Assembly-cell builders need one robot wrist unit that picks up and drops tools by itself and turns the tool without end while air and signals stay connected. We want a rotary passthrough tool changer: an air-operated changer under a belt-driven turning stage. A tool must never fall if the air fails. The machine must know that a tool is present.

The unit hangs on a robot flange to ISO 9409-1-50-4-M6. The machine supplies the motor and an AT5 belt, 16 mm wide, centred 45 mm below the robot face. It also has a fork for a 3 mm pin, to hold anything that must stand still, and a home switch tripped at 65 mm radius, about 19 mm below the robot face. One tool air supply must stay live during rotation. Users pipe the other air circuits from valves on the turning side.

| Target | Value |
|---|---|
| Volume | 40 a year |
| Payload | 20 kg, centre up to 150 mm beyond the tool face, any attitude |
| Static ratings | 2,500 N pull, 120 N m torque |
| Rotation | endless, 60 rev/min, at least 20 N m |
| Air | 4 to 8 bar |
| Robot face to tool face | at most 170 mm |
| Turning diameter | at most 260 mm |
| Tool mounting face | at least 210 mm across |
| Mass | at most 5.5 kg |
| Coupling repeatability | 0.02 mm |
| Sideways pick-up error | 1.5 mm |
| Across the coupling | at least 10 air circuits and 14 signals, 24 V, 1.5 A |
| Surroundings | dry factory, 5 to 50 °C |
| Greasing interval | at least 50,000 changes |
| Making cost | at most €3,000 |

**Design reasoning**

### What the loads ask for

With the axis level, 20 kg weighs about 200 N. Its centre may lie 150 mm beyond the tool face, 278 mm from where I can place the main bearing: 200 N × 0.278 m = 56 N m of tilt. The 2,500 N pull must pass through every joint from tool to robot, and the 120 N m through those from tool to pulley. The belt's 20 N m is much less.

### Fitting a stage and a changer into 170 mm

From the robot down come an adapter, a standing disc, the main bearing in a flange, the pulley, an air swivel, a block, the two changer halves and the tool plate. Flange, pulley, shaft, block and changer turn together.

Stacking the pulley above the swivel would give about 169.5 mm and spend the whole margin. Instead the pulley hangs from a collar on the shaft and surrounds the standing neck, with 0.5 mm of radial gap. The unit is then 154 mm high.

For the main bearing, two 12 mm ball bearings side by side would add 14 mm. With centres 12 mm apart, each would take 56 / 0.012 = 4.7 kN. One crossed roller bearing, 40 x 65 x 10 and rated at 10.6 kN, takes about 10.6 kN × 26 mm = 276 N m of tilt.

The flange hangs on the outer ring by a 2.5 mm lip, and the shaft's end clamps the ring from below. The collar stands 0.4 mm off the flange, so the eight M3 screws always clamp the ring.

### Turning torque

The pulley has 60 teeth, a pitch radius of 47.7 mm. A 16 mm AT5 belt gives about 30 N m there. I estimate the swivel's drag at 1.6 N m, still to be measured.

From the pulley down to the block, dowels carry the torque. At 120 N m, the two in the pulley take 120 / (2 × 0.0365) = 1.6 kN each. The three at the shaft's foot stand to one side of the axis, so the outer two take most of it: about 4 kN each, or 200 MPa in shear on 5 mm pins.

A stainless steel cam on the flange's rim trips the home switch, and slots let it be set.

### Air and signals through an endless axis

Wound hoses can't turn without end. A bought rotary union on the axis would take the place that the slip ring needs. So the shaft is the swivel: a standing neck runs round it on two thin bearings, with three channels for unlock, lock and tool air.

Plain O-rings would rub on the turning shaft and wear fast. I use four PTFE glide rings, each pressed on by an O-ring that stands still. At 60 rev/min the 40 mm track moves at only 0.13 m/s. The shaft is 420 stainless steel, hardened and ground on the track. A 3 mm pin in the neck's air block sits in the machine's fork.

A 20-way slip ring, 2 A a way, reaches from the disc's hub into the shaft's upper bore. Sixteen ways go to the tool and three to the presence switch.

### A lock that holds without air

Hooks need pivots and room outside the cylinder. Balls fit round a central bolt, so eight 8 mm balls are pushed out under a 45 degree cone in the tool half. At 2,500 N each carries 313 N.

A 20 degree taper on the bolt wedges the halves together. The 38 mm piston pushes with 680 N at 6 bar. With friction, I estimate 1,250 N of clamping, and 830 N at 4 bar; both are to be tested.

That taper alone isn't safe: without air, the rated pull would drive the bolt back with up to 2,500 × tan 20° = 910 N, less friction. Below it I add a waist and a 9 degree back taper, ending in a ridge. If the bolt creeps back, the balls land there and the load draws the bolt toward locked. A spring could do this too, but would need height. The price is that the tool may sink about 0.25 mm.

At 4 bar, 830 N would leave the full payload only about 0.1 g to move with, and a piston large enough would cut into the air ports. So a bought 2:1 air booster must come in the box, to stand on the machine ahead of its lock valve; it isn't in the model yet. It is set to 7.5 bar, which a 4 bar supply can reach, as 2 × 4 = 8 bar. That keeps the lock air at 7 bar or more.

### Finding the tool again

A boss on the fixed half enters first. Its leads accept 1.5 + 1.2 + 0.1 = 2.8 mm of sideways error. One round pin and one diamond pin then locate the tool in hardened bushes, with 0.015 mm of play. They stand 5 degrees out of line, so the tool couples one way only. Their crowned flanks let a tool that stands 2 degrees aslant come off freely.

At 120 N m each pin takes 120 / 0.08 = 1,500 N. At the diamond pin's weakest section that gives 1,500 N × 4.5 mm / 25 mm³ = 270 MPa, under half the core's yield of about 600 MPa. Doubled by the notch at its root, it stays well below the 1,000 MPa or more that the hard case takes.

Twelve M5 air passages cross the face through rubber bushings, and 16 sprung contacts land in cups.

### Materials and processes at forty a year

The cost aim decides this. Casting patterns and their fixtures would be shared by only 40 units a year, so every metal piece that we make is cut from bar or plate. Bodies are 6061 aluminium, turned where round and milled where not. Only the locating pins and the parts that the balls bear on are 16MnCr5, case hardened and ground: ball bushing, bolt, clamping sleeve and pins. The locating bushes are bought drill bushes.

Steel rings in aluminium loosen with heat. At 50 °C a 44 mm seat gains 44 × 30 × 11.5e-6 = 0.015 mm, so the ball bushing and the clamping sleeve have 0.07 mm of interference. Tolerances take up to 0.033 mm, which leaves 0.022 mm.

Turned pieces keep their bearing and seal seats in as few chuckings as possible. Dowel holes in pulley and shaft, and in block and shaft, are reamed together.

Bearings, slip ring, inserts, seals, fittings, switch and air booster are bought.

### Assembly and service

1. The bearing goes into the flange, then the disc's hub and its nut.
2. Shaft and pulley follow from below, then the upper neck bearing, the neck with its seals, and the lower bearing.
3. Block, air block, slip ring and cam are fitted.
4. The fixed half is built by itself: bushing, greased balls, piston, cover. It is then screwed up from the parting face.
5. The plugs hang out of the parting face on service loops. Insert and switch are plugged in there, then pushed home and clamped.
6. The tubes are pushed on, and a side plate covers the bends on the left.
7. The adapter is screwed to the robot first. The unit then joins it with four M5 screws that a key reaches from above, outside the robot's flange. The tool half is coupled last.

Grease is renewed from the open parting face.

### Check against the brief

| Target | Verdict |
|---|---|
| 40 a year | Met: no piece needs a casting pattern or mould |
| 20 kg at 150 mm | To be tested. The bearing sees 56 of about 276 N m, before belt pull. The lock must hold 38 N m at the parting face, and 4 bar would give only 830 N × 0.05 m = 42 N m. At the booster's 7 bar it clamps with 1,250 N × 7/6 = 1,460 N. The passages' air takes off at most 12 × 22 mm² × 0.8 N/mm² = 210 N, which leaves 1,250 N × 0.05 m = 62 N m, or about 0.6 g for the robot's moves, before the spring of the rubber bushings |
| 2,500 N pull | To be tested: above the clamping force the faces can part by about 0.25 mm while the balls hold |
| 120 N m | To be tested at the tool plate, where the dowels bridge a 6 mm ring and can't carry it alone. Four M5 screws at 5 kN give 4 × 5,000 × 0.15 × 0.043 = 129 N m by friction, too little over on an assumed 0.15, so M6 screws must replace them |
| Rotation | Endless by layout; about 28 N m after drag. Torque and speed to be tested |
| 4 to 8 bar | To be tested for leaks, and for unlocking at 4 bar after locking at 7.5 bar |
| Height | Met, 154 of 170 mm |
| Turning diameter | Met, 236 of 260 mm |
| Mounting face | Met, 235 mm across inside its chamfer, for 210 mm |
| Mass | About 4.5 kg by estimate; to be weighed |
| Repeatability | To be tested; pin play is 0.015 mm as drawn, but the bushes' F7 bores vary by as much again, so the pressed-in bushes of all tools must be honed to one size |
| Pick-up error | Met, 2.8 mm at the boss for 1.5 mm, if the tool's rack lets it shift |
| Circuits and signals | Met, 12 and 16, at 2 A |
| Up to 50 °C | Ball bushing and clamping sleeve stay tight. To be tested: the seals, at 5 °C too. Open: the neck's lower bearing is pressed in by only 0.02 mm; heat takes 0.017 mm and tolerances can take the rest, so its seat must be tighter or bonded |
| Greasing | Planned every 100,000 changes; to be tested |
| Holding without air | To be tested at 2,500 N |
| Tool presence | To be tested: on aluminium the switch reaches about 0.5 mm, and its gap is 0.2 mm. A tool that sinks 0.25 mm makes that 0.45 mm, so the tool half needs a steel target. Missed: a report that the tool is locked |
| Tool air while turning | One line by layout; to be tested for leaks |
| Robot and machine faces | Met: 31.5 mm spigot and four M6 on a 50 mm circle; belt centred 45 mm and cam about 19 mm below the robot face |
| Cost | Not costed; quotes must be held against the €3,000. Bar stock, aluminium bodies and bought bushes serve it, and the booster adds to it |

One weak spot I can't accept: the switch senses the tool but nothing reports whether the bolt is locked, so the robot could lift a loose tool and drop it. Before release, a second switch must sense the piston in its locked position, and the robot may lift only when both switches agree. The model doesn't have this second switch, so that need is missed.

Its place and its wires have to be worked out. An inductive switch can't see through the housing's aluminium wall. A hole through the wall must hold the unlock air and stay clear of the piston's seal, which leaves only 3 mm of height above the bushing's flange. The switch can share the presence switch's supply and return, so the slip ring's one spare way is enough for its signal, and the tool keeps its 16.

Other weak spots stay open. A dry lock jams, so the machine must count changes and call for grease. The ball contacts are highly stressed and rely on their hard case, whose depth must be worked out for 2,500 N. Only one tool air line passes the swivel, as the brief asks. The belt can't hold the full static torque rating, only about 30 N m; the buyer must say whether the stage needs a lock.

design.py (build123d, millimetres) builds the pieces and their assembly, and ends with product, the parts list, where each made piece names the folder of its shop programs. Its other words: bodies: what moves as one, the first standing still; joins: how the copies of a body hold; joints: a tree, each at 0 in the pose drawn; after: joints that move first; holds_by: the pair that keeps a setting, or hand, or load; stops: copies that meet at the end of a range; cables: drawn only; order: each copy with the way it comes from, and how far; show: about six seconds of the product at work; stands: false if it is held, hung or bolted down; mounted: what a wall, door or bench holds; comes_out: pulls right out; hosted: borne by the machine named in part_of; part_of: the larger machine; carries: the load of its use; yearly: how many are made in a year; spec: the ratings, loads, sizes and flows of such a product; drives: what moves each axis; tools: tool points with their payload; tolerances: datums, sizes and fits that matter, by piece. Part 1 of 3:

FILE: design.py
"""Rotary passthrough tool changer: a size 100 pneumatic ball-lock changer under a belt-driven rotary stage.

The adapter bolts to the robot's flange and the top disc to the adapter; a fork on the machine holds the neck by its torque pin.
Flange, pulley, hollow shaft, block, changer and tool turn as one.
"""

import math
from typing import NamedTuple

from build123d import *


EDGE = 0.3  # broken edges
LEAD = 0.5  # lead-in of seats and spigots
SEAL_LEAD = 1.2  # length of a lead-in that an O-ring passes, at under 30 degrees
DOWEL_PRESS, PRESS, RING_PRESS = 0.02, 0.03, 0.07  # interference of dowels, of pins and bushes, and of steel rings in aluminium up to 80 C
SLIP = 0.03  # play of a dowel in the piece that comes off
DOWEL_D, DOWEL_L, SHORT_DOWEL_L = 5, 20, 16
PITCH = {2: 0.4, 2.5: 0.45, 3: 0.5, 4: 0.7, 5: 0.8, 6: 1, 16: 1, 40: 1}
POINT = math.tan(math.radians(31)) / 2  # a 118 degree drill point, per diameter
REAM_RUNOUT = 1  # the drill goes so much deeper than the reamer


class Bore(NamedTuple):
    """A hole as a drawing calls it out."""

    d: float
    depth: float  # of the drill's full diameter
    thread: float = 0  # tapped so deep
    reamed: bool = False
    flat: bool = False  # flat floor
    sink: float = 0  # diameter of a 90 degree countersink
    seat: tuple = ()  # counterbore: diameter, depth

    @property
    def drill(self):
        if self.reamed:
            return round(self.d) - (0.2 if self.d < 13 else 0.25)
        return round(self.d - (PITCH[self.d] if self.thread else 0), 2)


def polar(r, angle):
    return r * math.cos(math.radians(angle)), r * math.sin(math.radians(angle))


def circle(r, *angles):
    return [polar(r, a) for a in angles]


# ---------------------------------------------------------------- the stack
PLATE_D = 236
PLATE_T = 12
CHANGER_D = 99.5
HALF_H = 28
FIXED_ADAPTER_T = 4
LOOSE_ADAPTER_T = 6  # sunk in the tool plate; the changer is 66 high over both plates
BLOCK_T = 13
NECK_SHOWN = 15  # from the block up to the pulley
PULLEY_W = 18
COLLAR_ROOM = 4  # from the pulley up to the flange
FLANGE_D, FLANGE_H = 108, 14
RUN_GAP = 0.5
DISC_D, DISC_T = 107, 4.5

Z_LOOSE = PLATE_T
Z_PART = Z_LOOSE + HALF_H
Z_ADAPTER = Z_PART + HALF_H
Z_BLOCK = Z_ADAPTER + FIXED_ADAPTER_T
Z_PULLEY = Z_BLOCK + BLOCK_T + NECK_SHOWN
Z_FLANGE = Z_PULLEY + PULLEY_W + COLLAR_ROOM
Z_DISC = Z_FLANGE + FLANGE_H + RUN_GAP

# ---------------------------------------------------------------- main bearing, top disc, robot adapter and slip ring
BEARING_D, BEARING_OD, BEARING_W = 40, 65, 10  # crossed roller bearing
BEARING_PITCH, BEARING_ROLLER = 52, 3.8
LIP_D, LIP_T = 58, 2.5  # the flange hangs on the outer ring by this lip
Z_BEARING = Z_FLANGE + FLANGE_H - LIP_T - BEARING_W
HUB_BOSS_D, HUB_BOSS_H = 57, 2.5
HUB_SHOULDER_D, HUB_SHOULDER_H = 48, RUN_GAP + LIP_T
NUT_D, NUT_H, NUT_SLOT_W, NUT_SLOT_DEPTH = 49, 4, 5, 1.5  # M40x1
NUT_SLOTS = circle(NUT_D / 2 - NUT_SLOT_DEPTH + NUT_SLOT_W / 2, 0, 90, 180, 270)
HUB_H = HUB_SHOULDER_H + BEARING_W + NUT_H
HUB_RELIEF_D, HUB_RELIEF_W = 38.4, 1.6
HUB_THREAD_L = NUT_H - LEAD
HUB_RELIEF_Z = HUB_THREAD_L + HUB_RELIEF_W / 2 - HUB_H
PAD_D, PAD_H = 90, 5  # the adapter's seat on the top disc
WELL_D, WELL_DEPTH = 31.5, 11  # the slip ring's flange lies in this well
Z_MOUNT = Z_DISC + DISC_T + PAD_H
MOUNT_T = 8  # the robot adapter
ISO_FACE_D, ISO_R = 63, 25  # its top is the tool side of ISO 9409-1-50-4-M6
ISO_SPIGOT_D, ISO_SPIGOT_H = 31.5, 5  # h7, for the robot's H7 recess
ISO_SCREWS, ISO_PIN = circle(ISO_R, 45, 135, 225, 315), [polar(ISO_R, 0)]
ISO_SCREW_HOLE = Bore(6.6, MOUNT_T + 0.5)
ISO_HEAD_ROOM = Bore(11, 6.5, flat=True)  # in the top disc
ISO_PIN_D, ISO_PIN_L, ISO_PIN_OUT = 6, 12, 5
MOUNT_FLATS = (-120, -90, -60)  # in front the adapter is cut back to the robot's flange
MOUNT_BOLT_R = 38.5  # outside the robot's flange, so a key reaches the screws from above
MOUNT_SCREWS, MOUNT_DOWELS = circle(MOUNT_BOLT_R, -10, 60, 120, 190), circle(MOUNT_BOLT_R, 25, 155)
MOUNT_SCREW_HOLE = Bore(5.5, MOUNT_T + 0.5, seat=(9.5, 5))
MOUNT_THREAD = Bore(5, DISC_T + PAD_H + 2.9, thread=DISC_T + PAD_H + 1.7, sink=5.4)
MOUNT_DOWEL_D, MOUNT_DOWEL_L = 6, 16
MOUNT_PRESS_HOLE = Bore(MOUNT_DOWEL_D - DOWEL_PRESS, MOUNT_T + 0.5, reamed=True, sink=6.6)  # for the dowels and the robot's pin
PAD_DOWEL_HOLE = Bore(MOUNT_DOWEL_D + SLIP, DISC_T + PAD_H + 0.5, reamed=True, sink=6.6)
LOOM_D, LOOM_BEND = 8, 24
LOOM_WAY_W, LOOM_WAY_DEPTH, LOOM_ROOM_D = 12, PAD_H, 22  # half of the loom's way to the rear lies in the pad, half in the adapter
LOOM_GRIP, LOOM_GRIP_Y = (LOOM_D, 12, 16), 27  # a length of rubber hose, squeezed between the two, grips the loom: bore, outside, length
RING_D, RING_L, RING_FLANGE_D, RING_FLANGE_T = 22, 36, 31, 2  # capsule slip ring
RING_STUB_D, RING_STUB_L, RING_NOSE_D, RING_NOSE_H = 7, 6, 11, 2
RING_BORE = RING_D + 0.2
RING_SCREWS = circle(13.3, 90, 210, 330)
RING_THREAD = Bore(2, 6, thread=4.8)
Z_RING = Z_MOUNT - WELL_DEPTH
DRIVE_SLEEVE = (6.4, 12.7, 4)  # a ring of rubber hose turns the slip ring's rotor: bore, outside, length

# ---------------------------------------------------------------- flange, cam and pulley
BOLT_R = 36.5
COLLAR_SCREWS = circle(BOLT_R, *[22.5 + 45 * k for k in range(8)])
PULLEY_SCREWS = circle(BOLT_R, 0, 90, 180, 270)
PULLEY_DOWELS = circle(BOLT_R, 222, 42)
FLANGE_THREAD = Bore(3, 8.5, thread=7, sink=3.4)
CAM_ANGLE, CAM_SPAN = -88, 31
CAM_BASE_R, CAM_LIP_R = 59, 65
CAM_Z, CAM_BASE_H, CAM_H = 4, 7, 10.5  # above the flange's underside
CAM_SLOT_X, CAM_SLOT_L, CAM_SLOT_W, CAM_SLOT_Z = 7.8, 11, 2.7, 3.5
CAM_SCREWS = (-97, -82)
CAM_THREAD = Bore(2.5, 7, thread=5.5)
TEETH = 60  # for an AT5 belt, 16 wide
PULLEY_D, GROOVE_W, GROOVE_FLANK = 94.3, 2.7, 25
GROOVE_R, GROOVE_DEPTH = 1.3, 1.2  # rounder and 0.1 deeper than the standard groove, so the belt still lies on its pitch circle
PULLEY_BORE = 65
PULLEY_SCREW_HOLE = Bore(3.4, PULLEY_W + 0.5, seat=(6, 5.5))
PULLEY_DOWEL_HOLE = Bore(DOWEL_D - DOWEL_PRESS, 13.2, reamed=True, sink=5.6)
KNOCK_OUT = Bore(3, 5)  # a punch reaches the dowel from below
PULLEY_HEAD_ROOM = Bore(6.2, 3.5, flat=True)

# ---------------------------------------------------------------- air swivel: shaft, neck and air block
SHAFT_D, SHAFT_BORE = 40, 12
SHAFT_SINK = 2.5  # shaft and neck stand so deep in the block
Z_SHAFT = Z_BLOCK + BLOCK_T - SHAFT_SINK
NECK_BEARING_OD, NECK_BEARING_W = 50, 6  # the lower ball bearing, 6708, locates the neck
UPPER_BEARING_D, UPPER_BEARING_OD = 45, 55  # the upper one, 6709, passes clear over the sealing track to a seat of its own
SEAL_ZONE = 21  # between the neck's bearings
NECK_FLOAT = 0.3  # under the upper outer ring, so that the block never clamps the neck's bearings
TRACK_L = NECK_BEARING_W + SEAL_ZONE + NECK_FLOAT
JOURNAL_L = TRACK_L + NECK_BEARING_W
NOSE_D, NOSE_L = 16, 3  # the shaft's pilot in the block
RACE_SHOULDER_D, UPPER_SHOULDER_D = SHAFT_D + 3, UPPER_BEARING_D + 3  # touch the inner rings only
RELIEF_DEPTH, RELIEF_W = 0.3, 0.8  # grinding reliefs
RELIEFS = [(SHAFT_D, TRACK_L - RELIEF_W / 2), (UPPER_BEARING_D, JOURNAL_L - RELIEF_W / 2)]  # diameter and height
COLLAR_GAP = 0.4  # 0.18 at the least, so the screws always clamp the outer ring
COLLAR_D, COLLAR_T = 84, COLLAR_ROOM - COLLAR_GAP
COLLAR_Z = Z_PULLEY + PULLEY_W - Z_SHAFT
SPIGOT_Z = JOURNAL_L + RUN_GAP
SPIGOT_PLAY = 0.04
SHAFT_TOP = Z_BEARING - Z_SHAFT
NUT_ROOM_D, NUT_ROOM_Z = 53, SHAFT_TOP - NUT_H - RUN_GAP
RING_ROOM_D, RING_ROOM_Z = 24, Z_RING - RING_L - 1 - Z_SHAFT
SHAFT_SCREWS = circle(14.5, 35, 95, 155, 215, 325)
SHAFT_DOWELS = circle(16, 65, 125, 185)  # these three bear the changer's static torque without the screws' friction
SHAFT_THREAD = Bore(5, 10.6, thread=8.2, sink=5.4)
SHAFT_DOWEL_HOLE = Bore(DOWEL_D + SLIP, 7, reamed=True, sink=5.6)
COLLAR_HOLE = Bore(3.4, COLLAR_T + 0.5)
COLLAR_THREAD = Bore(3, COLLAR_T + 2, thread=COLLAR_T + 1, sink=3.4)
COLLAR_DOWEL_HOLE = Bore(DOWEL_D + SLIP, COLLAR_T + 0.5, reamed=True, sink=5.6)
AIR_D, CROSS_D = 2.5, 2  # air drillings
CHANNEL_PITCH = 5.5
CHANNELS = [11 + CHANNEL_PITCH * k for k in range(3)]  # unlock, lock, tool air; above the shaft's foot
SWIVEL_SEALS = [CHANNELS[0] + CHANNEL_PITCH * (k - 0.5) for k in range(4)]
STATION_R, STATION_SWING = 15.5, 25
STATIONS = (315 - STATION_SWING, 0, 225 + STATION_SWING)  # where each channel runs down the shaft
SHAFT_AIR_HOLES = [Bore(AIR_D, z + 1.2) for z in CHANNELS]
SHAFT_CROSS_HOLE = Bore(CROSS_D, SHAFT_D / 2 - STATION_R, sink=2.6)  # sunk, as the seals pass it at assembly
NECK_D, NECK_H, NECK_BORE = 64, JOURNAL_L - NECK_FLOAT - RUN_GAP, SHAFT_D + 0.2
NECK_SEAT_D, UPPER_SEAT_D = NECK_BEARING_OD - 0.02, UPPER_BEARING_OD + 0.02  # the lower ring is pressed in, the upper one slides
NECK_RELIEF_D, UPPER_RELIEF_D = NECK_BEARING_OD - 4, UPPER_BEARING_OD - 4  # clear the inner rings
CORD, GLAND_W, GLAND_DEPTH = 1.5, 2, 1.2  # the lock's radial O-rings and their grooves
GLIDE_RING = (SHAFT_D, 41.8, 2.1)  # rotary seal: a PTFE ring runs on the shaft: bore, outside, width
ENERGISER = (41.5, 1.8)  # the O-ring that presses it on stands still in the neck: bore, cord
SWIVEL_GLAND_D, SWIVEL_GLAND_W = 44.9, 2.2
CHANNEL_D, CHANNEL_W = 46, 1.6
INLETS = (-84, -65, -28)
INLET_Z = CHANNELS[0]
RISER_R = 28.5  # drillings up the neck's wall to the upper two channels
RISERS = [Bore(3, z + 1, thread=4.2) for z in CHANNELS[1:]]  # tapped for their plugs
SCALLOP_D, SCALLOP_R = 25, 15.7  # a saw cut joins riser and channel
FACE_SEAL_D, FACE_CORD, FACE_SEAL_DEPTH = 3.2, 1, 0.8  # O-rings 3.2 x 1
FACE_SEAL_SEAT = (5, FACE_SEAL_DEPTH)  # in joints that stay screwed up
NECK_INLETS = [Bore(CROSS_D, 11, seat=FACE_SEAL_SEAT), *[Bore(CROSS_D, 3.5, seat=FACE_SEAL_SEAT)] * 2]
AIR_BLOCK_R, AIR_BLOCK_H, AIR_BLOCK_FROM, AIR_BLOCK_TO = 48, 8, -89.5, -7
AIR_BLOCK_W = AIR_BLOCK_R - NECK_D / 2
AIR_BLOCK_SCREWS = (-45, -14)
AIR_BLOCK_SCREW_HOLE = Bore(3.4, AIR_BLOCK_W + 0.5, seat=(6, 9))
NECK_THREAD = Bore(3, 7.2, thread=5.8)
SPOT_D, SPOT_DEPTH = 9, 0.3  # flat seats of the inlet barbs
TORQUE_PIN_ANGLE, TORQUE_PIN_D, TORQUE_PIN_L, TORQUE_PIN_IN = -54, 3, 20, 10
TORQUE_PIN_HOLE = Bore(TORQUE_PIN_D - DOWEL_PRESS, TORQUE_PIN_IN + 0.5, reamed=True, sink=3.6)
PORT = Bore(5, 7, thread=4.7, sink=5.4)  # M5 air port
AIR_BLOCK_WAY = Bore(AIR_D, AIR_BLOCK_W + 0.5)

# ---------------------------------------------------------------- block and side plate
BLOCK_HALF = 50.5
APRON_Y, APRON_HALF, APRON_DROP = 55.5, 31, 25
APRON_T = APRON_Y - BLOCK_HALF
BLOCK_CORNER = APRON_Y + APRON_HALF - BLOCK_HALF  # where the 45 degree faces meet the sides
BLOCK_OUTLINE = [(-APRON_HALF, -APRON_Y), (APRON_HALF, -APRON_Y), (BLOCK_HALF, -BLOCK_CORNER), (BLOCK_HALF, BLOCK_CORNER),
                 (BLOCK_CORNER, BLOCK_HALF), (-BLOCK_CORNER, BLOCK_HALF), (-BLOCK_HALF, BLOCK_CORNER), (-BLOCK_HALF, -BLOCK_CORNER)]
APRON_HOLE_X, APRON_HOLE_Z = 26, 6 - APRON_DROP
APRON_THREAD = Bore(4, APRON_T + 2.7, thread=APRON_T + 1.5, sink=4.8)
NECK_ROOM_D, NECK_ROOM_DEPTH = NECK_D + 1, SHAFT_SINK + 1
SHAFT_SEAT_Z = BLOCK_T - SHAFT_SINK
OUTLET_Z = 5.5
CORNER_FACE = (APRON_Y + APRON_HALF) / math.sqrt(2)
STATION_ALONG, STATION_ASIDE = polar(STATION_R, STATION_SWING)
OUTLETS = [(315, CORNER_FACE, -STATION_ASIDE, CORNER_FACE - STATION_ALONG),  # heading, face, sideways, length to the station
           (0, BLOCK_HALF, 0, BLOCK_HALF - STATION_R),
           (225, CORNER_FACE, STATION_ASIDE, CORNER_FACE - STATION_ALONG)]
OUTLET_HOLES = [PORT._replace(depth=length + 0.5) for *_, length in OUTLETS]
BLOCK_AIR_HOLE = Bore(AIR_D, SHAFT_SEAT_Z - OUTLET_Z, seat=FACE_SEAL_SEAT)
BLOCK_SCREW_SEAT = 5.3
BLOCK_SCREW_HOLE = Bore(5.5, SHAFT_SEAT_Z + 0.5, seat=(9, BLOCK_SCREW_SEAT))
BLOCK_SHAFT_DOWEL_HOLE = Bore(DOWEL_D - DOWEL_PRESS, SHAFT_SEAT_Z + 0.5, reamed=True, sink=5.6)
BLOCK_THREAD = Bore(5, BLOCK_T + 2.9, thread=BLOCK_T + 1.7, sink=5.4)
SIDE_T, SIDE_HALF, SIDE_H = 5, 33, BLOCK_T + APRON_DROP
SIDE_SCREW_Y, SIDE_SCREW_DROP = 20, BLOCK_T / 2
SIDE_SCREW_HOLE = Bore(4.5, SIDE_T + 0.5, sink=9)
SIDE_THREAD = Bore(4, 10.5, thread=8.2, sink=4.4)
SIDE_POCKET_HALF, SIDE_POCKET_H, SIDE_POCKET_DEPTH, SIDE_POCKET_R = 29, 25, 3.5, 6  # room for the tubes' bends

# ---------------------------------------------------------------- changer: ports, contacts and fastening
FIXED_POCKET = (32, 25.5, 5)  # port pockets: floor from the axis, half width, shelf from the parting face
LOOSE_POCKET = (32, 24, 12.5)  # floor
POCKET_R = 3.5
PORT_PITCH, PASSAGE_X = 6.5, 26
FIXED_ROWS, LOOSE_ROWS = (22.5, 11), (4.5, 11)  # heights of the even and the odd ports
PORTS = [(side, k) for side in (-1, 1) for k in range(-3, 4)]
LOCK_PORTS = [(1, 0), (1, -1)]  # lock, unlock
PASSAGES = [p for p in PORTS if p not in LOCK_PORTS]
LOOSE_PORT = PORT._replace(depth=6.1)
LOCK_HOLE = Bore(2, 15)  # the piston's seal stops short of each
PORT_SEAL_SEAT = (5, 5)
PORT_SEAL_D, PORT_SEAL_BORE, PORT_SEAL_NOSE, PORT_SEAL_TIP_D = 5.3, 2.8, 0.6, 3.8  # rubber bushings, pressed in; the nose stands out of the face
FIXED_WAYS = [(Bore(AIR_D, z, seat=PORT_SEAL_SEAT), row) for row, z in enumerate(FIXED_ROWS)]
LOOSE_WAYS = [(Bore(AIR_D, HALF_H - z), row) for row, z in enumerate(LOOSE_ROWS)]
HALF_SCREWS = [(x, y) for x in (-13, 13) for y in (-41, 41)]
HALF_DOWELS = [(29, -29), (-29, 29)]
HALF_SCREW_SEAT = 10
HALF_SCREW_HOLE = Bore(5.5, HALF_H + 0.5, seat=(9.5, HALF_SCREW_SEAT))
HALF_THREAD = Bore(5, 12, thread=9.5, sink=5.4)
DOWEL_IN = (DOWEL_L - FIXED_ADAPTER_T) / 2
DOWEL_HOLE = Bore(DOWEL_D - DOWEL_PRESS, DOWEL_IN + 0.5, reamed=True, sink=5.6)
BLOCK_DOWEL_HOLE = DOWEL_HOLE._replace(d=DOWEL_D + SLIP)
FIXED_ADAPTER_HOLES = [(Bore(d, FIXED_ADAPTER_T + 0.5), points) for d, points in ((HALF_SCREW_HOLE.d, HALF_SCREWS), (DOWEL_D + 0.2, HALF_DOWELS))]
INSERT_D, INSERT_H, INSERT_Y = 15, 14, 35  # 16-pole inserts
INSERT_PLACES = [(0, -INSERT_Y), (0, INSERT_Y)]  # the rear place stays empty
INSERT_SINK = 0.2  # under the parting face, so the halves meet before the inserts do
INSERT_HOLE = Bore(12, HALF_H + 0.5, seat=(INSERT_D, INSERT_SINK + INSERT_H))
CONTACTS = circle(5, *range(0, 360, 36)) + circle(2.4, *range(18, 378, 72)) + [(0, 0)]
CONTACT_D, CONTACT_L = 1, 5
CUP_D, CUP_DEPTH = 2, 0.8  # sprung pins land in gilded cups, which take 0.5 of offset
KEY_TIP_R, KEY_PLAY = INSERT_Y + 6, 0.1  # a radial screw bears on the floor of a cross hole in each insert, and so clocks, keeps and clamps it
CLAMP_Z, CLAMP_L = 4.5, 6  # that of the socket insert
CLAMP_HOLE = Bore(2.5, 10, thread=8.5, seat=(5.2, 3.2))
INSERT_SCREW_L, INSERT_SCREW_Z = 8, 19.5  # that of the pin insert
INSERT_PLUG_D, INSERT_PLUG_L, INSERT_PLUG_NOSE = 11, 6, (9, 4)  # keyed plug on the back of the socket insert; its nose: diameter, length
SET_SCREW_L = 6
SET_THREAD = Bore(3, 9.3, thread=8.3)
SWITCH_AT, SWITCH_D, SWITCH_L, SWITCH_GAP, SWITCH_SCREW_Z = (25, 31.5), 4.5, 16, 0.2, 8  # on aluminium it reaches a third of its range
SWITCH_PLUG_D, SWITCH_PLUG_L, SWITCH_PLUG_NOSE = 4.2, 6, (3, 3)
SWITCH_ANGLE, SWITCH_R = math.degrees(math.atan2(SWITCH_AT[1], SWITCH_AT[0])), math.hypot(*SWITCH_AT)
SWITCH_HOLE = Bore(SWITCH_D + 0.1, HALF_H + 0.5, sink=5.2)
CABLE_ROOM_D, CABLE_SLOT_W, SWITCH_SLOT_W = 56, 12, 6  # in the fixed adapter plate; the room holds the cores' service loops
LABEL_W, LABEL_H, LABEL_T, LABEL_R, LABEL_Z, LABEL_ANGLE = 21, 18, 0.1, 2, 13.5, -91

# ---------------------------------------------------------------- changer: the lock, heights from the parting face
# Balls, ball holes, bolt, sleeve cone and locating pins run in MoS2 grease, renewed from the open parting face every 100,000 changes.
CYLINDER_D, ROD_BORE, STROKE = 38, 23, 6.4  # about 11 cm3 a cycle
CYLINDER_FLOOR = 7.5
BUSHING_SEAT_D, BOSS_D, BOSS_L, BOSS_LEAD = 34.5, 33.9, 16, 1.5
BUSHING_FLANGE_D, BUSHING_FLANGE_T, STOP_D, STOP_H = 37.6, 2.5, 29, 1.3
BUSHING_SEAL_Z = CYLINDER_FLOOR / 2
BALL_D, BALL_Z, BALL_ANGLES = 8, -8.5, range(0, 360, 45)
BALL_HOLE_D, BALL_MOUTH_D, BALL_LIP_R = 8.1, 7.8, 16.2  # the narrow mouth keeps the ball in, beyond the farthest that the bolt can push it
BALL_HOLE_Z = BALL_Z + (BALL_HOLE_D - BALL_D) / 2  # the load holds each ball down on its hole's wall
ROD_D, PISTON_D = ROD_BORE - 0.04, CYLINDER_D - 0.08
BOLT_NECK_D = BOSS_D - 2 * BALL_D  # lets the balls in; a 45 degree ramp leads up from it to the ridge
RIDGE_D, RIDGE_R, BACK_TAPER = 21.55, 1, 9  # without air the balls lie on the back taper, clear of the ridge, and the load itself draws the bolt toward locked
WAIST_D, WAIST_Z, TAPER = 21, -9.5, 20  # the taper above the waist wedges the halves together
TAKE_UP = 0.7  # locked, the piston stands so far off its stop: 0.25 at the balls, for tolerance and wear
RAMP_H = (RIDGE_D - BOLT_NECK_D) / 2
RIDGE_Z = WAIST_Z - (RIDGE_D - WAIST_D) / 2 / math.tan(math.radians(BACK_TAPER))
BALL_R = WAIST_D / 2 + (BALL_Z - TAKE_UP - WAIST_Z) * math.tan(math.radians(TAPER)) + BALL_D / 2 / math.cos(math.radians(TAPER))
PISTON_Z, PISTON_T, PISTON_BOSS_D, PISTON_BOSS_H = CYLINDER_FLOOR + BUSHING_FLANGE_T + STOP_H, 5, 20, 0.5
PISTON_TOP = PISTON_Z + PISTON_T + PISTON_BOSS_H
ROD_SEAL_Z, ROOT_R = 2, 0.8  # the rod's gland, and the radius at its root
COVER_D, COVER_T, COVER_RECESS = 55, 2.4, 2.5
COVER_Z = HALF_H - COVER_RECESS
COVER_SPIGOT, COVER_STOP_D, COVER_STOP = 1.5, 30, COVER_Z - PISTON_TOP - STROKE
COVER_SEAL_D = CYLINDER_D + 2 * LEAD  # the cylinder is relieved to this size round the lock port, so its seal passes the hole untouched
COVER_GLAND_D = COVER_SEAL_D + 2 * FACE_CORD + 0.4
COVER_SCREWS = circle(23.3, 45, 135, 225, 315)
COVER_SCREW_HOLE = Bore(3.4, COVER_T + 0.5, sink=6.8)
COVER_THREAD = Bore(3, 8, thread=6.5, sink=3.4)
SLEEVE_D, SLEEVE_H, SLEEVE_FLANGE_D, SLEEVE_FLANGE_T, SLEEVE_DROP = 44, 14, 47, 3, 0.2
SLEEVE_SEAT_D = SLEEVE_D + RING_PRESS
SLEEVE_BORE, SLEEVE_RELIEF_D, SLEEVE_LEAD = BOSS_D + 0.2, 38.6, 1.2
SEAT_CONE = BALL_R + BALL_Z + BALL_D / math.sqrt(2)  # radius plus height of the 45 degree cone that the balls bear on
SLEEVE_SHOULDER = HALF_H - SLEEVE_H + SLEEVE_FLANGE_T
PIN_ANGLES = (127, 312)  # across the axis from each other, but 5 degrees out of line, so the halves couple one way only
PINS = circle(40, *PIN_ANGLES)  # the first is round, the second a diamond pin
PIN_D, PIN_IN, PIN_OUT, PIN_TIP_D = 8, 10, 11, 4.5
BUSH_BORE, PIN_PLAY = PIN_D + 0.01, 0.015  # the bush's F7 bore as the press closes it, and the pin's play in it
PIN_SHANK_D, PIN_CROWN_D, PIN_NECK_D, PIN_STEP = PIN_D + PRESS, BUSH_BORE - PIN_PLAY, 7.5, 0.5
CROWN_Z, CROWN_HALF = -5, 2.2  # the pins bear on a crown, so a tool that stands 2 degrees aslant comes off freely
DIAMOND_FLAT, DIAMOND_ANGLES, DIAMOND_ROOT_R = 2.7, (35, 145, 215, 325), 0.5  # flats leave two lands 1 wide, which take 0.06 of error in the spacing
PIN_HOLE = Bore(PIN_D, PIN_IN + 0.5, reamed=True, sink=8.6)
BUSH_D, BUSH_H = 12, 10  # drill bush to DIN 179
BUSH_HOLE = Bore(BUSH_D - PRESS, BUSH_H + 1, reamed=True, sink=12.6)
PARTING_TRAVEL = 25

# ---------------------------------------------------------------- tool plate
RECESS_D = CHANGER_D + 0.2
PLATE_FLOOR = PLATE_T - LOOSE_ADAPTER_T
POSTS = circle(88.5, -118, -62, 44.5, 135.5)
POST_D, POST_H, POST_HEAD_D, POST_HEAD_H, POST_CONE_H = 6.2, 28, 12, 4.2, 2.7
POST_SLOT_W, POST_SLOT_DEPTH, POST_SLOT_ANGLES = 1.5, 2, (-99, -82, 20, 60)
POST_FOOT_D, POST_FOOT_T, POST_FOOT_CONE, POST_SEAT_DEPTH = 14.5, 1, 0.8, 1.5
POST_THREAD_D, POST_THREAD_L, POST_RELIEF_D, POST_RELIEF_W = 5, 9, 3.8, 1.6
POST_HOLE = Bore(POST_THREAD_D, PLATE_T + 2.9, thread=PLATE_T + 1.7, seat=(16, POST_SEAT_DEPTH))
PLATE_THROUGH = PLATE_T + 0.5
PLATE_HOLES = [  # fixing holes for grippers
    (Bore(5, PLATE_THROUGH, sink=5.4), [(-4, -63), (4, 63)]),
    (Bore(5.5, PLATE_THROUGH, sink=10), [(-4, -77), (4, 77)]),
    (Bore(6, PLATE_THROUGH, seat=(10, 0.3)), [(-56, -59), (37.5, -61), (-37.5, 61)]),
    (Bore(2.5, PLATE_THROUGH), [(53, -3)]),
    (Bore(4.5, PLATE_THROUGH, sink=5), [(-58, -71), *circle(107, *range(4, 360, 30))]),
]
PLATE_SCREW_HOLE = Bore(5.5, PLATE_FLOOR + 0.5, sink=11.4)
PLATE_DOWEL_HOLE = Bore(DOWEL_D + SLIP, PLATE_FLOOR + 0.5, reamed=True, sink=5.6)
SOCKET_D, SOCKET_H, SOCKET_FLANGE_D, SOCKET_FLANGE_T = 16, 11, 18, 1.5  # M16x1 panel socket
SOCKET_HOLE = Bore(SOCKET_D, PLATE_FLOOR + 3.6, thread=PLATE_FLOOR + 2, seat=(SOCKET_FLANGE_D + 1, SOCKET_FLANGE_T + 0.2))
LOOSE_ADAPTER_HOLES = [(Bore(d, LOOSE_ADAPTER_T + 0.5), points)
                       for d, points in ((SOCKET_D + 1, INSERT_PLACES), (HALF_SCREW_HOLE.d, HALF_SCREWS), (DOWEL_D + 0.2, HALF_DOWELS))]
TAG_AT, TAG_W, TAG_L, TAG_T, TAG_R = (-84, -32), 30, 36, 1.5, 4
TAG_HOLES, TAG_HOLE_D = [(7.5, 7), (-7.5, -7)], 3.4
STANDOFF_H, STANDOFF_STUD, STANDOFF_AF, STANDOFF_DEPTH = 6, 6, 5.5, 4.5
STANDOFFS = [(TAG_AT[0] + x, TAG_AT[1] + y) for x, y in TAG_HOLES]
STANDOFF_THREAD = Bore(3, 8.5, thread=7, sink=3.4)

# ---------------------------------------------------------------- fittings, tubes and leads
FITTING_AF, FITTING_HEX_H, FITTING_THREAD_L, WASHER_T = 7, 3, 3.5, 0.5
TUBE, SUPPLY_TUBE = (4, 2.5), (6, 4)  # outside, bore
BARB_L, BARB_WAY = {TUBE: 5, SUPPLY_TUBE: 6.5}, {TUBE: 1.8, SUPPLY_TUBE: AIR_D}
BARB_SHANK, BARB_RIDGE, BARB_CONE = 1.12, 1.24, 3  # shank and ridge, per bore of the tube, and the cone's length
BARB_FOOT = WASHER_T + FITTING_HEX_H
PUSH_IN_D, PUSH_IN_L, PUSH_IN_KEY = 8, 12, 2.5  # the tool side's round fittings are tightened from inside with a hexagon key
BANJO_D, BANJO_H, BANJO_HEAD_D, BANJO_HEAD_H, BANJO_NECK = 9, 6.5, 8, 2, 6
BANJO_TURNS = (-70, 0)  # the way each banjo's barb points: slanting down, and to the rear
PLUG_AT, PLUG_D, PLUG_L = (-50, 92, 158), 20, 42

PORT_TUBES = {  # name: port, colour, the way it runs from its barb to its cut end; no bend is under R7
    "Green tube": ((-1, -2), "#1d9a6c", [(-46.3, -15.1, 62.1), (-49.2, -19.9, 61.3), (-48, -31.2, 59.9), (-50.9, -42.4, 60.7), (-54.6, -52.7, 63.2), (-57.1, -63.1, 67.5), (-58.1, -71.6, 72.2), (-58.6, -78.7, 76.4)]),
    "White tube": ((-1, 0), "#e6e3d6", [(-47.9, -2.6, 62.5), (-51.6, -9.7, 64.2), (-50.5, -19.3, 65.6), (-48.2, -28.9, 64.5), (-48.5, -37.4, 65.9), (-50.3, -47.5, 68.2), (-52.3, -59.4, 71.1), (-53.4, -70.5, 74.2), (-54.6, -80.8, 76.8)]),
    "Grey tube": ((-1, 2), "#45474c", [(-46.6, 10.9, 63.5), (-50, 4.2, 66.3), (-46.6, -7.9, 68.4), (-45.8, -20.9, 69), (-45, -33.1, 69), (-46.1, -45.8, 70.2), (-47.7, -59.7, 72.4), (-48.8, -72.2, 74.9), (-49.8, -83.7, 76.8)]),
    "Short red tube": ((-1, -1), "#c9241b", [(-46.3, -8.3, 52.1), (-50, -15.4, 55), (-47.5, -25.7, 55.9), (-48.5, -34.1, 54.8), (-53.1, -41.9, 51), (-56.6, -47.8, 45.3), (-57, -52, 43)]),
    "Long red tube": ((-1, -3), "#c9241b", [(-46.1, -21.7, 50.5), (-48.5, -27.2, 49.6), (-47.9, -32.8, 48), (-53.4, -41.9, 41.6), (-59.4, -45.8, 37.9), (-64.6, -56.1, 34.1), (-69.6, -62.5, 31.3)]),
    "Black tube": ((-1, 1), "#26272a", [(-47.5, 4, 52.5), (-51.6, -4.1, 51.1), (-51.7, -10.3, 46.8), (-53, -19.6, 43.8), (-52.6, -25.1, 40.3), (-52.5, -30, 38.3)]),
    "Thin white tube": ((-1, 3), "#d9d8d2", [(-47.2, 17.2, 51.6), (-50.9, 12.2, 50.5), (-52.2, 2.8, 43.5), (-57.4, -7.4, 39.6), (-60.4, -15.8, 35.5)]),
    "Right grey tube": ((1, -3), "#55575c", [(46.5, -20.9, 51.1), (51.4, -23.8, 51.5), (57.1, -28.4, 51.8)]),
    "Right black tube": ((1, -2), "#26272a", [(46.2, -14, 63.7), (50.5, -17.3, 65.6), (53.5, -23.3, 65.9), (54.5, -31, 63)]),
    "Right red tube": ((1, 1), "#d9472c", [(49, 8.5, 51.3), (56, 14, 51), (67.5, 24, 49), (80, 32, 45.8), (94, 40, 46.5)]),
    "Teal tube": ((1, 2), "#2a8f9c", [(48, 14.5, 62.3), (54, 19, 62), (60, 25, 64)]),
}
# The cylinder's two tubes bend at R10 or more
UNLOCK_RUN = [(47.4, -45.3, 61.1), (53, -40, 56.8), (60.5, -29.5, 55.5), (62.5, -18, 55.5), (57, -10, 54.5), (49.5, -7.4, 53.3)]
LOCK_RUN = [(57.2, 18.9, 76.5), (65.6, 22.5, 72.9), (73.2, 17.7, 68.3), (73.7, 8.5, 63.8), (65.5, 2.1, 57), (52.7, 0.3, 58.2)]
TOOL_AIR_PORT = (1, 3)  # the tool air goes round the back to this passage
TOOL_AIR_RUN = [(-52, -57.3, 77.5), (-60, -55.5, 77.5), (-66, -48, 77.5), (-68.5, -38, 76.5), (-69, -24, 74), (-67, -5, 70), (-63.5, 15, 67), (-58.5, 36, 64), (-42, 53, 62),
                (-15, 59, 59), (15, 57, 56), (37, 49, 53), (49.5, 38.5, 51.5), (51.8, 29.5, 51), (48, 22.4, 51)]
STUB_RUN = [(27.5, -59, 94), (31.5, -67.5, 96), (37.5, -75, 98), (42.5, -81, 99.5)]
SUPPLY_RUN = [(6.3, -71.7, 90.3), (5.2, -87.5, 85.4), (5.8, -100, 82.4), (11.2, -109.2, 74.3), (22.3, -110.2, 63), (33.4, -106.2, 51.2), (42, -101, 39)]
LOOM_RUN = [(-5, 69, 187), (-24, 68, 213), (-31.5, 66, 236), (-42.5, 65.5, 251.5), (-57.5, 69, 257), (-72.5, 75, 252), (-85, 79, 236.5), (-103, 72.5, 207), (-107.5, 70, 189)]
CORES_RUN = [(-118, 68, 177), (-130, 72, 162), (-134, 76, 137), (-129, 80, 112), (-115, 84, 97), (-97, 87, 96), (-83, 90, 111), (-73, 92, 128), (-69, 92, 146)]
SPARE_RUN = [(-40, 100, 140), (10, 95, 146), (54.5, 85, 145.5), (74, 82, 140), (91, 78, 131), (101, 72, 110), (105, 68, 93.5), (100.5, 64, 79), (97, 62, 72)]
CORE_D, CORE_RINGS = 1.2, (12, 7)  # the slip ring's 19 used cores, 0.25 mm2 for 2 A, lie in two rings in the loom
CORE_PITCH = CORE_D + 0.05
CORE_COLOURS = ["#eeeeee", "#7cc79a", "#ecd75a", "#f08fa6", "#e58a4a", "#6f9fe0", "#c8c8cc", "#e2555a", "#eeeeee", "#a9734f", "#a78bd0", "#e4e4ea"]

UP, DOWN = (Align.CENTER, Align.CENTER, Align.MIN), (Align.CENTER, Align.CENTER, Align.MAX)


# ================================================================ modelling helpers
def corners(points):
    """A turned outline (diameter, z) with its chamfers drawn in; a third number chamfers that square corner."""
    out = []
    for k, (d, z, *c) in enumerate(points):
        if not c:
            out.append((d, z))
            continue
        for near in (points[k - 1], points[(k + 1) % len(points)]):
            run = math.hypot((near[0] - d) / 2, near[1] - z)
            out.append((d + (near[0] - d) * c[0] / run, z + (near[1] - z) * c[0] / run))
    return out


def section(*points):
    """The half section of a turned piece, from its corners (diameter, z[, chamfer])."""
    with BuildSketch(Plane.XZ) as sketch:
        with BuildLine():
            Polyline(*[(d / 2, z) for d, z in corners(points)], close=True)
        make_face()
    return sketch.sketch


def groove(d, other_d, z, width):
    """Turns a groove between two diameters, about the height z."""
    revolve(section((d, z - width / 2), (other_d, z - width / 2), (other_d, z + width / 2), (d, z + width / 2)), Axis.Z, mode=Mode.SUBTRACT)


def holes(bore, places):
    """Cuts a bore at each place, against the place's z."""
    top = bore.seat[1] if bore.seat else 0
    wall = [(bore.seat[0], 0), (bore.seat[0], -top), (bore.d, -top)] if bore.seat else [(bore.sink, 0), (bore.d, (bore.d - bore.sink) / 2)] if bore.sink else [(bore.d, 0)]
    end = bore.depth + REAM_RUNOUT * bore.reamed
    if bore.drill != bore.d:
        wall += [(d, -(bore.thread or bore.depth)) for d in (bore.d, bore.drill)]
    wall += [(bore.drill, -end), (0, -end - (0 if bore.flat else POINT * bore.drill))]
    tool = Solid.revolve(section((0, 0), *wall).face(), 360, Axis.Z)
    with Locations(*places):
        add(tool, mode=Mode.SUBTRACT)


def upward(points, z):
    """Places on a face that looks up."""
    return [Pos(x, y, z) for x, y in points]


def downward(points, z):
    """Places on a face that looks down."""
    return [Pos(x, y, z) * Rot(180, 0, 0) for x, y in points]


def outward(angle, r, z, aside=0):
    """A place on a face that looks away from the axis; its x is level and its y points up."""
    return Rot(0, 0, angle) * Plane((r, aside, z), (0, 1, 0), (1, 0, 0)).location


def port_place(port, pocket, rows, lift=0):
    side, k = port
    return outward(90 - 90 * side, pocket[0], rows[k % 2] + lift, side * k * PORT_PITCH)


def passages(*rows):
    """Where the air of those rows of ports crosses the parting face."""
    return [(side * PASSAGE_X, k * PORT_PITCH) for side, k in PASSAGES if k % 2 in rows]


def port_pockets(pocket, z_from, z_to):
    """Mills the left and right port pockets, from their shelf at z_from out through the face at z_to."""
    floor, half, _ = pocket
    for side in (-1, 1):
        with BuildSketch(Plane.YZ.offset(side * floor)) as outline:
            with Locations((0, z_to)):
                RectangleRounded(2 * half, 2 * abs(z_to - z_from), POCKET_R)
        extrude(outline.sketch, side * CHANGER_D / 2, mode=Mode.SUBTRACT)


def sector(r0, r1, a0, a1):
    with BuildSketch() as sketch:
        with BuildLine():
            outer, inner = (CenterArc((0, 0), r, a0, a1 - a0) for r in (r1, r0))
            Line(outer @ 0, inner @ 0)
            Line(outer @ 1, inner @ 1)
        make_face()
    return sketch.sketch


def hexagon(af, z=0):
    with BuildSketch(Plane.XY.offset(z)) as sketch:
        RegularPolygon(af / 2, 6, major_radius=False)
    return sketch.sketch


# ================================================================ rotary stage
def loom_way(z):
    """The plan of the loom's way, from the axis out through the rear."""
    with BuildSketch(Plane.XY.offset(z)) as way:
        Rectangle(LOOM_WAY_W, PAD_D / 2 + 1, align=(Align.CENTER, Align.MIN))
    return way.sketch


def robot_adapter_outline():
    top = MOUNT_T + ISO_SPIGOT_H
    return [(0, LOOM_WAY_DEPTH), (LOOM_ROOM_D, LOOM_WAY_DEPTH), (LOOM_ROOM_D, 0, LEAD), (PAD_D, 0, EDGE), (PAD_D, MOUNT_T, LEAD),
            (ISO_SPIGOT_D, MOUNT_T), (ISO_SPIGOT_D, top, LEAD), (0, top)]


def make_robot_adapter():
    """z = 0 is the face that lies on the top disc."""
    with BuildPart() as adapter:
        revolve(section(*robot_adapter_outline()), Axis.Z)
        with Locations(*[outward(a, ISO_FACE_D / 2, 0) for a in MOUNT_FLATS]):
            Box(PAD_D, 3 * MOUNT_T, PAD_D / 2, align=UP, mode=Mode.SUBTRACT)
        extrude(loom_way(0), LOOM_WAY_DEPTH, mode=Mode.SUBTRACT)
        holes(ISO_SCREW_HOLE, downward(ISO_SCREWS, 0))
        holes(MOUNT_PRESS_HOLE, upward(ISO_PIN, MOUNT_T) + downward(MOUNT_DOWELS, 0))
        holes(MOUNT_SCREW_HOLE, upward(MOUNT_SCREWS, MOUNT_T))
    return adapter.part


def top_disc_outline():
    top = DISC_T + PAD_H
    return [(RING_BORE, -HUB_H, LEAD), (BEARING_D, -HUB_H, 0.7), (BEARING_D, -HUB_SHOULDER_H), (HUB_SHOULDER_D, -HUB_SHOULDER_H),
            (HUB_SHOULDER_D, -HUB_BOSS_H), (HUB_BOSS_D, -HUB_BOSS_H, EDGE), (HUB_BOSS_D, 0), (DISC_D, 0, EDGE), (DISC_D, DISC_T, LEAD),
            (PAD_D, DISC_T), (PAD_D, top, LEAD), (WELL_D, top, LEAD), (WELL_D, top - WELL_DEPTH), (RING_BORE, top - WELL_DEPTH, EDGE)]


def make_top_disc():
    top = DISC_T + PAD_H
    with BuildPart() as disc:
        revolve(section(*top_disc_outline()), Axis.Z)
        groove(HUB_RELIEF_D, BEARING_D + 1, HUB_RELIEF_Z, HUB_RELIEF_W)
        extrude(loom_way(top), -LOOM_WAY_DEPTH, mode=Mode.SUBTRACT)
        holes(ISO_HEAD_ROOM, upward(ISO_SCREWS, top))
        holes(MOUNT_THREAD, upward(MOUNT_SCREWS, top))
        holes(PAD_DOWEL_HOLE, upward(MOUNT_DOWELS, top))
        holes(RING_THREAD, upward(RING_SCREWS, top - WELL_DEPTH))
    return disc.part


def bearing_nut_outline():
    return [(BEARING_D, 0), (NUT_D, 0), (NUT_D, NUT_H, EDGE), (BEARING_D, NUT_H)]


def make_bearing_nut():
    with BuildPart() as nut:
        revolve(section(*bearing_nut_outline()), Axis.Z)
        with BuildSketch():  # for a pin spanner
            with Locations(*NUT_SLOTS):
                Circle(NUT_SLOT_W / 2)
        extrude(amount=NUT_H, mode=Mode.SUBTRACT)
    return nut.part


def flange_outline():
    lip = FLANGE_H - LIP_T
    return [(BEARING_OD, 0, LEAD), (FLANGE_D, 0, EDGE), (FLANGE_D, FLANGE_H, EDGE), (LIP_D, FLANGE_H, EDGE), (LIP_D, lip), (BEARING_OD, lip)]


def make_flange():
    with BuildPart() as flange:
        revolve(section(*flange_outline()), Axis.Z)
        holes(FLANGE_THREAD, downward(COLLAR_SCREWS, 0))
        holes(CAM_THREAD, [outward(a, FLANGE_D / 2, CAM_Z + CAM_SLOT_Z) for a in CAM_SCREWS])
    return flange.part


def make_cam():
    """The home switch's cam, about the stage's axis, its middle on +x."""
    with BuildPart() as cam:
        revolve(Rot(0, 0, -CAM_SPAN / 2) * section((FLANGE_D, 0), (2 * CAM_BASE_R, 0), (2 * CAM_BASE_R, CAM_BASE_H), (2 * CAM_LIP_R, CAM_BASE_H),
                                                   (2 * CAM_LIP_R, CAM_H), (FLANGE_D, CAM_H)), Axis.Z, CAM_SPAN)
        with BuildSketch(Plane.YZ):
            with Locations((-CAM_SLOT_X, CAM_SLOT_Z), (CAM_SLOT_X, CAM_SLOT_Z)):
                SlotOverall(CAM_SLOT_L, CAM_SLOT_W)
        extrude(amount=CAM_LIP_R, mode=Mode.SUBTRACT)
    return cam.part


def pulley_outline():
    return [(PULLEY_BORE, 0, EDGE), (PULLEY_D, 0), (PULLEY_D, PULLEY_W), (PULLEY_BORE, PULLEY_W, LEAD)]


def make_pulley():
    root, reach = PULLEY_D / 2 - GROOVE_DEPTH, GROOVE_DEPTH + 0.1
    mouth = GROOVE_W / 2 + reach * math.tan(math.radians(GROOVE_FLANK))
    with BuildPart() as pulley:
        revolve(section(*pulley_outline()), Axis.Z)
        with BuildSketch(mode=Mode.PRIVATE) as one_groove:
            Polygon((0, -GROOVE_W / 2), (reach, -mouth), (reach, mouth), (0, GROOVE_W / 2), align=None)
            fillet(one_groove.vertices().group_by(Axis.X)[0], GROOVE_R)
        with BuildSketch():
            with PolarLocations(root, TEETH, start_angle=180 / TEETH):
                add(one_groove.sketch)
        extrude(amount=PULLEY_W, mode=Mode.SUBTRACT)
        holes(PULLEY_SCREW_HOLE, downward(PULLEY_SCREWS, 0))
        holes(PULLEY_DOWEL_HOLE, upward(PULLEY_DOWELS, PULLEY_W))
        holes(KNOCK_OUT, downward(PULLEY_DOWELS, 0))
        holes(PULLEY_HEAD_ROOM, upward(COLLAR_SCREWS, PULLEY_W))
    return pulley.part


def hollow_shaft_outline():
    nose, spigot, collar_top = NOSE_D - SPIGOT_PLAY, BEARING_OD - SPIGOT_PLAY, COLLAR_Z + COLLAR_T
    return [(SHAFT_BORE, -NOSE_L, LEAD), (nose, -NOSE_L, LEAD), (nose, 0), (SHAFT_D - 2 * LEAD, 0), (SHAFT_D, SEAL_LEAD), (SHAFT_D, TRACK_L),
            (UPPER_BEARING_D, TRACK_L, LEAD), (UPPER_BEARING_D, JOURNAL_L), (UPPER_SHOULDER_D, JOURNAL_L), (UPPER_SHOULDER_D, SPIGOT_Z),
            (spigot, SPIGOT_Z, LEAD), (spigot, COLLAR_Z), (COLLAR_D, COLLAR_Z, EDGE), (COLLAR_D, collar_top, EDGE),
            (spigot, collar_top), (spigot, SHAFT_TOP, EDGE), (NUT_ROOM_D, SHAFT_TOP, EDGE), (NUT_ROOM_D, NUT_ROOM_Z),
            (RING_ROOM_D, NUT_ROOM_Z, EDGE), (RING_ROOM_D, RING_ROOM_Z), (SHAFT_BORE, RING_ROOM_Z, LEAD)]


def make_hollow_shaft():
    collar_top = COLLAR_Z + COLLAR_T
    with BuildPart() as shaft:
        revolve(section(*hollow_shaft_outline()), Axis.Z)
        for d, z in RELIEFS:
            groove(d - 2 * RELIEF_DEPTH, d + 1, z, RELIEF_W)
        holes(SHAFT_THREAD, downward(SHAFT_SCREWS, 0))
        holes(SHAFT_DOWEL_HOLE, downward(SHAFT_DOWELS, 0))
        for angle, z, bore in zip(STATIONS, CHANNELS, SHAFT_AIR_HOLES):
            holes(bore, downward([polar(STATION_R, angle)], 0))
            holes(SHAFT_CROSS_HOLE, [outward(angle, SHAFT_D / 2, z)])
        holes(COLLAR_HOLE, upward(COLLAR_SCREWS, collar_top))
        holes(COLLAR_THREAD, upward(PULLEY_SCREWS, collar_top))
        holes(COLLAR_DOWEL_HOLE, upward(PULLEY_DOWELS, collar_top))
    return shaft.part

def neck_outline():
    low, high = NECK_BEARING_W, NECK_BEARING_W + SEAL_ZONE
    return [(NECK_SEAT_D, 0, LEAD), (NECK_D, 0, EDGE), (NECK_D, NECK_H, EDGE), (UPPER_SEAT_D, NECK_H, LEAD), (UPPER_SEAT_D, high),
            (UPPER_RELIEF_D, high), (UPPER_RELIEF_D, high - EDGE), (NECK_BORE, high - EDGE), (NECK_BORE, low + EDGE),
            (NECK_RELIEF_D, low + EDGE), (NECK_RELIEF_D, low), (NECK_SEAT_D, low)]


def make_neck():
    with BuildPart() as neck:
        revolve(section(*neck_outline()), Axis.Z)
        for z in SWIVEL_SEALS:
            groove(SHAFT_D, SWIVEL_GLAND_D, z, SWIVEL_GLAND_W)
        for z in CHANNELS:
            groove(SHAFT_D, CHANNEL_D, z, CHANNEL_W)
        for angle, z, bore in zip(INLETS[1:], CHANNELS[1:], RISERS):
            holes(bore, downward([polar(RISER_R, angle)], 0))
            with Locations((*polar(SCALLOP_R, angle), z)):
                Cylinder(SCALLOP_D / 2, CHANNEL_W, mode=Mode.SUBTRACT)
        for angle, bore in zip(INLETS, NECK_INLETS):
            holes(bore, [outward(angle, NECK_D / 2, INLET_Z)])
        holes(NECK_THREAD, [outward(a, NECK_D / 2, INLET_Z) for a in AIR_BLOCK_SCREWS])
    return neck.part


def make_air_block():
    """About the stage's axis, z = 0 at the height of its ports."""
    with BuildPart() as block:
        extrude(sector(NECK_D / 2, AIR_BLOCK_R, AIR_BLOCK_FROM, AIR_BLOCK_TO), AIR_BLOCK_H / 2, both=True)
        with Locations(*(seats := [outward(a, AIR_BLOCK_R - SPOT_DEPTH, 0) for a in INLETS])):
            Box(2 * SPOT_D, 2 * SPOT_D, 1, align=UP, mode=Mode.SUBTRACT)
        holes(PORT, seats)
        holes(AIR_BLOCK_WAY, seats)
        holes(AIR_BLOCK_SCREW_HOLE, [outward(a, AIR_BLOCK_R, 0) for a in AIR_BLOCK_SCREWS])
        holes(TORQUE_PIN_HOLE, [outward(TORQUE_PIN_ANGLE, AIR_BLOCK_R, 0)])
    return block.part


def make_block():
    with BuildPart() as block:
        with BuildSketch():
            Polygon(*BLOCK_OUTLINE, align=None)
        extrude(amount=BLOCK_T)
        with BuildSketch():
            with Locations((0, APRON_T / 2 - APRON_Y)):
                Rectangle(2 * APRON_HALF, APRON_T)
        extrude(amount=-APRON_DROP)
        floor = BLOCK_T - NECK_ROOM_DEPTH
        revolve(section((0, 0), (NOSE_D + 2 * LEAD, 0), (NOSE_D, LEAD), (NOSE_D, SHAFT_SEAT_Z - LEAD), (NOSE_D + 2 * LEAD, SHAFT_SEAT_Z), (RACE_SHOULDER_D, SHAFT_SEAT_Z),
                        (RACE_SHOULDER_D, floor), (NECK_ROOM_D, floor), (NECK_ROOM_D, BLOCK_T), (0, BLOCK_T)), Axis.Z, mode=Mode.SUBTRACT)
        holes(BLOCK_SCREW_HOLE, downward(SHAFT_SCREWS, 0))
        holes(BLOCK_SHAFT_DOWEL_HOLE, upward(SHAFT_DOWELS, SHAFT_SEAT_Z))
        holes(BLOCK_AIR_HOLE, upward(circle(STATION_R, *STATIONS), SHAFT_SEAT_Z))
        for (way, face, aside, _), bore in zip(OUTLETS, OUTLET_HOLES):
            holes(bore, [outward(way, face, OUTLET_Z, aside)])
        holes(BLOCK_THREAD, downward(HALF_SCREWS, 0))
        holes(BLOCK_DOWEL_HOLE, downward(HALF_DOWELS, 0))
        holes(APRON_THREAD, [outward(-90, APRON_Y, APRON_HOLE_Z, x) for x in (-APRON_HOLE_X, APRON_HOLE_X)])
        holes(SIDE_THREAD, [outward(180, BLOCK_HALF, BLOCK_T - SIDE_SCREW_DROP, y) for y in (-SIDE_SCREW_Y, SIDE_SCREW_Y)])
    return block.part


def make_side_plate():
    """Lies on its inner face, z = 0; y = 0 is its top edge."""
    with BuildPart() as plate:
        with Locations((0, -SIDE_H / 2)):
            Box(2 * SIDE_HALF, SIDE_H, SIDE_T, align=UP)
        with BuildSketch():
            with Locations((0, -SIDE_H)):
                RectangleRounded(2 * SIDE_POCKET_HALF, 2 * SIDE_POCKET_H, SIDE_POCKET_R)
        extrude(amount=SIDE_POCKET_DEPTH, mode=Mode.SUBTRACT)
        holes(SIDE_SCREW_HOLE, upward([(x, -SIDE_SCREW_DROP) for x in (-SIDE_SCREW_Y, SIDE_SCREW_Y)], SIDE_T))
    return plate.part


# ================================================================ changer, fixed half
def make_fixed_adapter_plate():
    floor, half, _ = FIXED_POCKET
    with BuildPart() as plate:
        with BuildSketch():
            Circle(CHANGER_D / 2)
            with Locations((-floor - half, 0), (floor + half, 0)):
                RectangleRounded(2 * half, 2 * half, POCKET_R, mode=Mode.SUBTRACT)
            Circle(CABLE_ROOM_D / 2, mode=Mode.SUBTRACT)
            with Locations((0, -INSERT_Y / 2)):
                SlotCenterToCenter(INSERT_Y, CABLE_SLOT_W, rotation=90, mode=Mode.SUBTRACT)
            with Locations(polar(SWITCH_R / 2, SWITCH_ANGLE)):
                SlotCenterToCenter(SWITCH_R, SWITCH_SLOT_W, rotation=SWITCH_ANGLE, mode=Mode.SUBTRACT)
        extrude(amount=FIXED_ADAPTER_T)
        for bore, points in FIXED_ADAPTER_HOLES:
            holes(bore, upward(points, FIXED_ADAPTER_T))
    return plate.part


def fixed_housing_outline():
    gland = COVER_Z - FACE_SEAL_DEPTH
    return [(BUSHING_SEAT_D, 0, EDGE), (CHANGER_D, 0, EDGE), (CHANGER_D, HALF_H, EDGE), (COVER_D + 0.2, HALF_H, EDGE), (COVER_D + 0.2, COVER_Z),
            (COVER_GLAND_D, COVER_Z), (COVER_GLAND_D, gland), (COVER_SEAL_D, gland), (COVER_SEAL_D, FIXED_ROWS[0]), (CYLINDER_D, FIXED_ROWS[0] - SEAL_LEAD),
            (CYLINDER_D, CYLINDER_FLOOR), (BUSHING_SEAT_D + 2 * LEAD, CYLINDER_FLOOR), (BUSHING_SEAT_D, CYLINDER_FLOOR - SEAL_LEAD)]


def make_fixed_housing():
    """z = 0 is the parting face."""
    with BuildPart() as housing:
        revolve(section(*fixed_housing_outline()), Axis.Z)
        port_pockets(FIXED_POCKET, FIXED_POCKET[2], HALF_H)
        holes(PORT, [port_place(p, FIXED_POCKET, FIXED_ROWS) for p in PORTS])
        holes(LOCK_HOLE, [port_place(p, FIXED_POCKET, FIXED_ROWS) for p in LOCK_PORTS])
        for bore, row in FIXED_WAYS:
            holes(bore, downward(passages(row), 0))
        holes(HALF_SCREW_HOLE, downward(HALF_SCREWS, 0))
        holes(INSERT_HOLE, downward(INSERT_PLACES, 0))
        holes(PIN_HOLE, downward(PINS, 0))
        holes(SWITCH_HOLE, upward([SWITCH_AT], HALF_H))
        holes(DOWEL_HOLE, upward(HALF_DOWELS, HALF_H))
        holes(COVER_THREAD, upward(COVER_SCREWS, COVER_Z))
        holes(CLAMP_HOLE, [outward(-90, CHANGER_D / 2, CLAMP_Z)])
        holes(SET_THREAD, [outward(SWITCH_ANGLE, CHANGER_D / 2, SWITCH_SCREW_Z)])
    return housing.part


def cylinder_cover_outline():
    spigot = COVER_SEAL_D - 0.1
    return [(0, -COVER_STOP), (COVER_STOP_D, -COVER_STOP, EDGE), (COVER_STOP_D, -COVER_SPIGOT), (spigot, -COVER_SPIGOT, EDGE), (spigot, 0),
            (COVER_D, 0, LEAD), (COVER_D, COVER_T, EDGE), (0, COVER_T)]


def make_cylinder_cover():
    with BuildPart() as cover:
        revolve(section(*cylinder_cover_outline()), Axis.Z)
        holes(COVER_SCREW_HOLE, upward(COVER_SCREWS, COVER_T))
    return cover.part
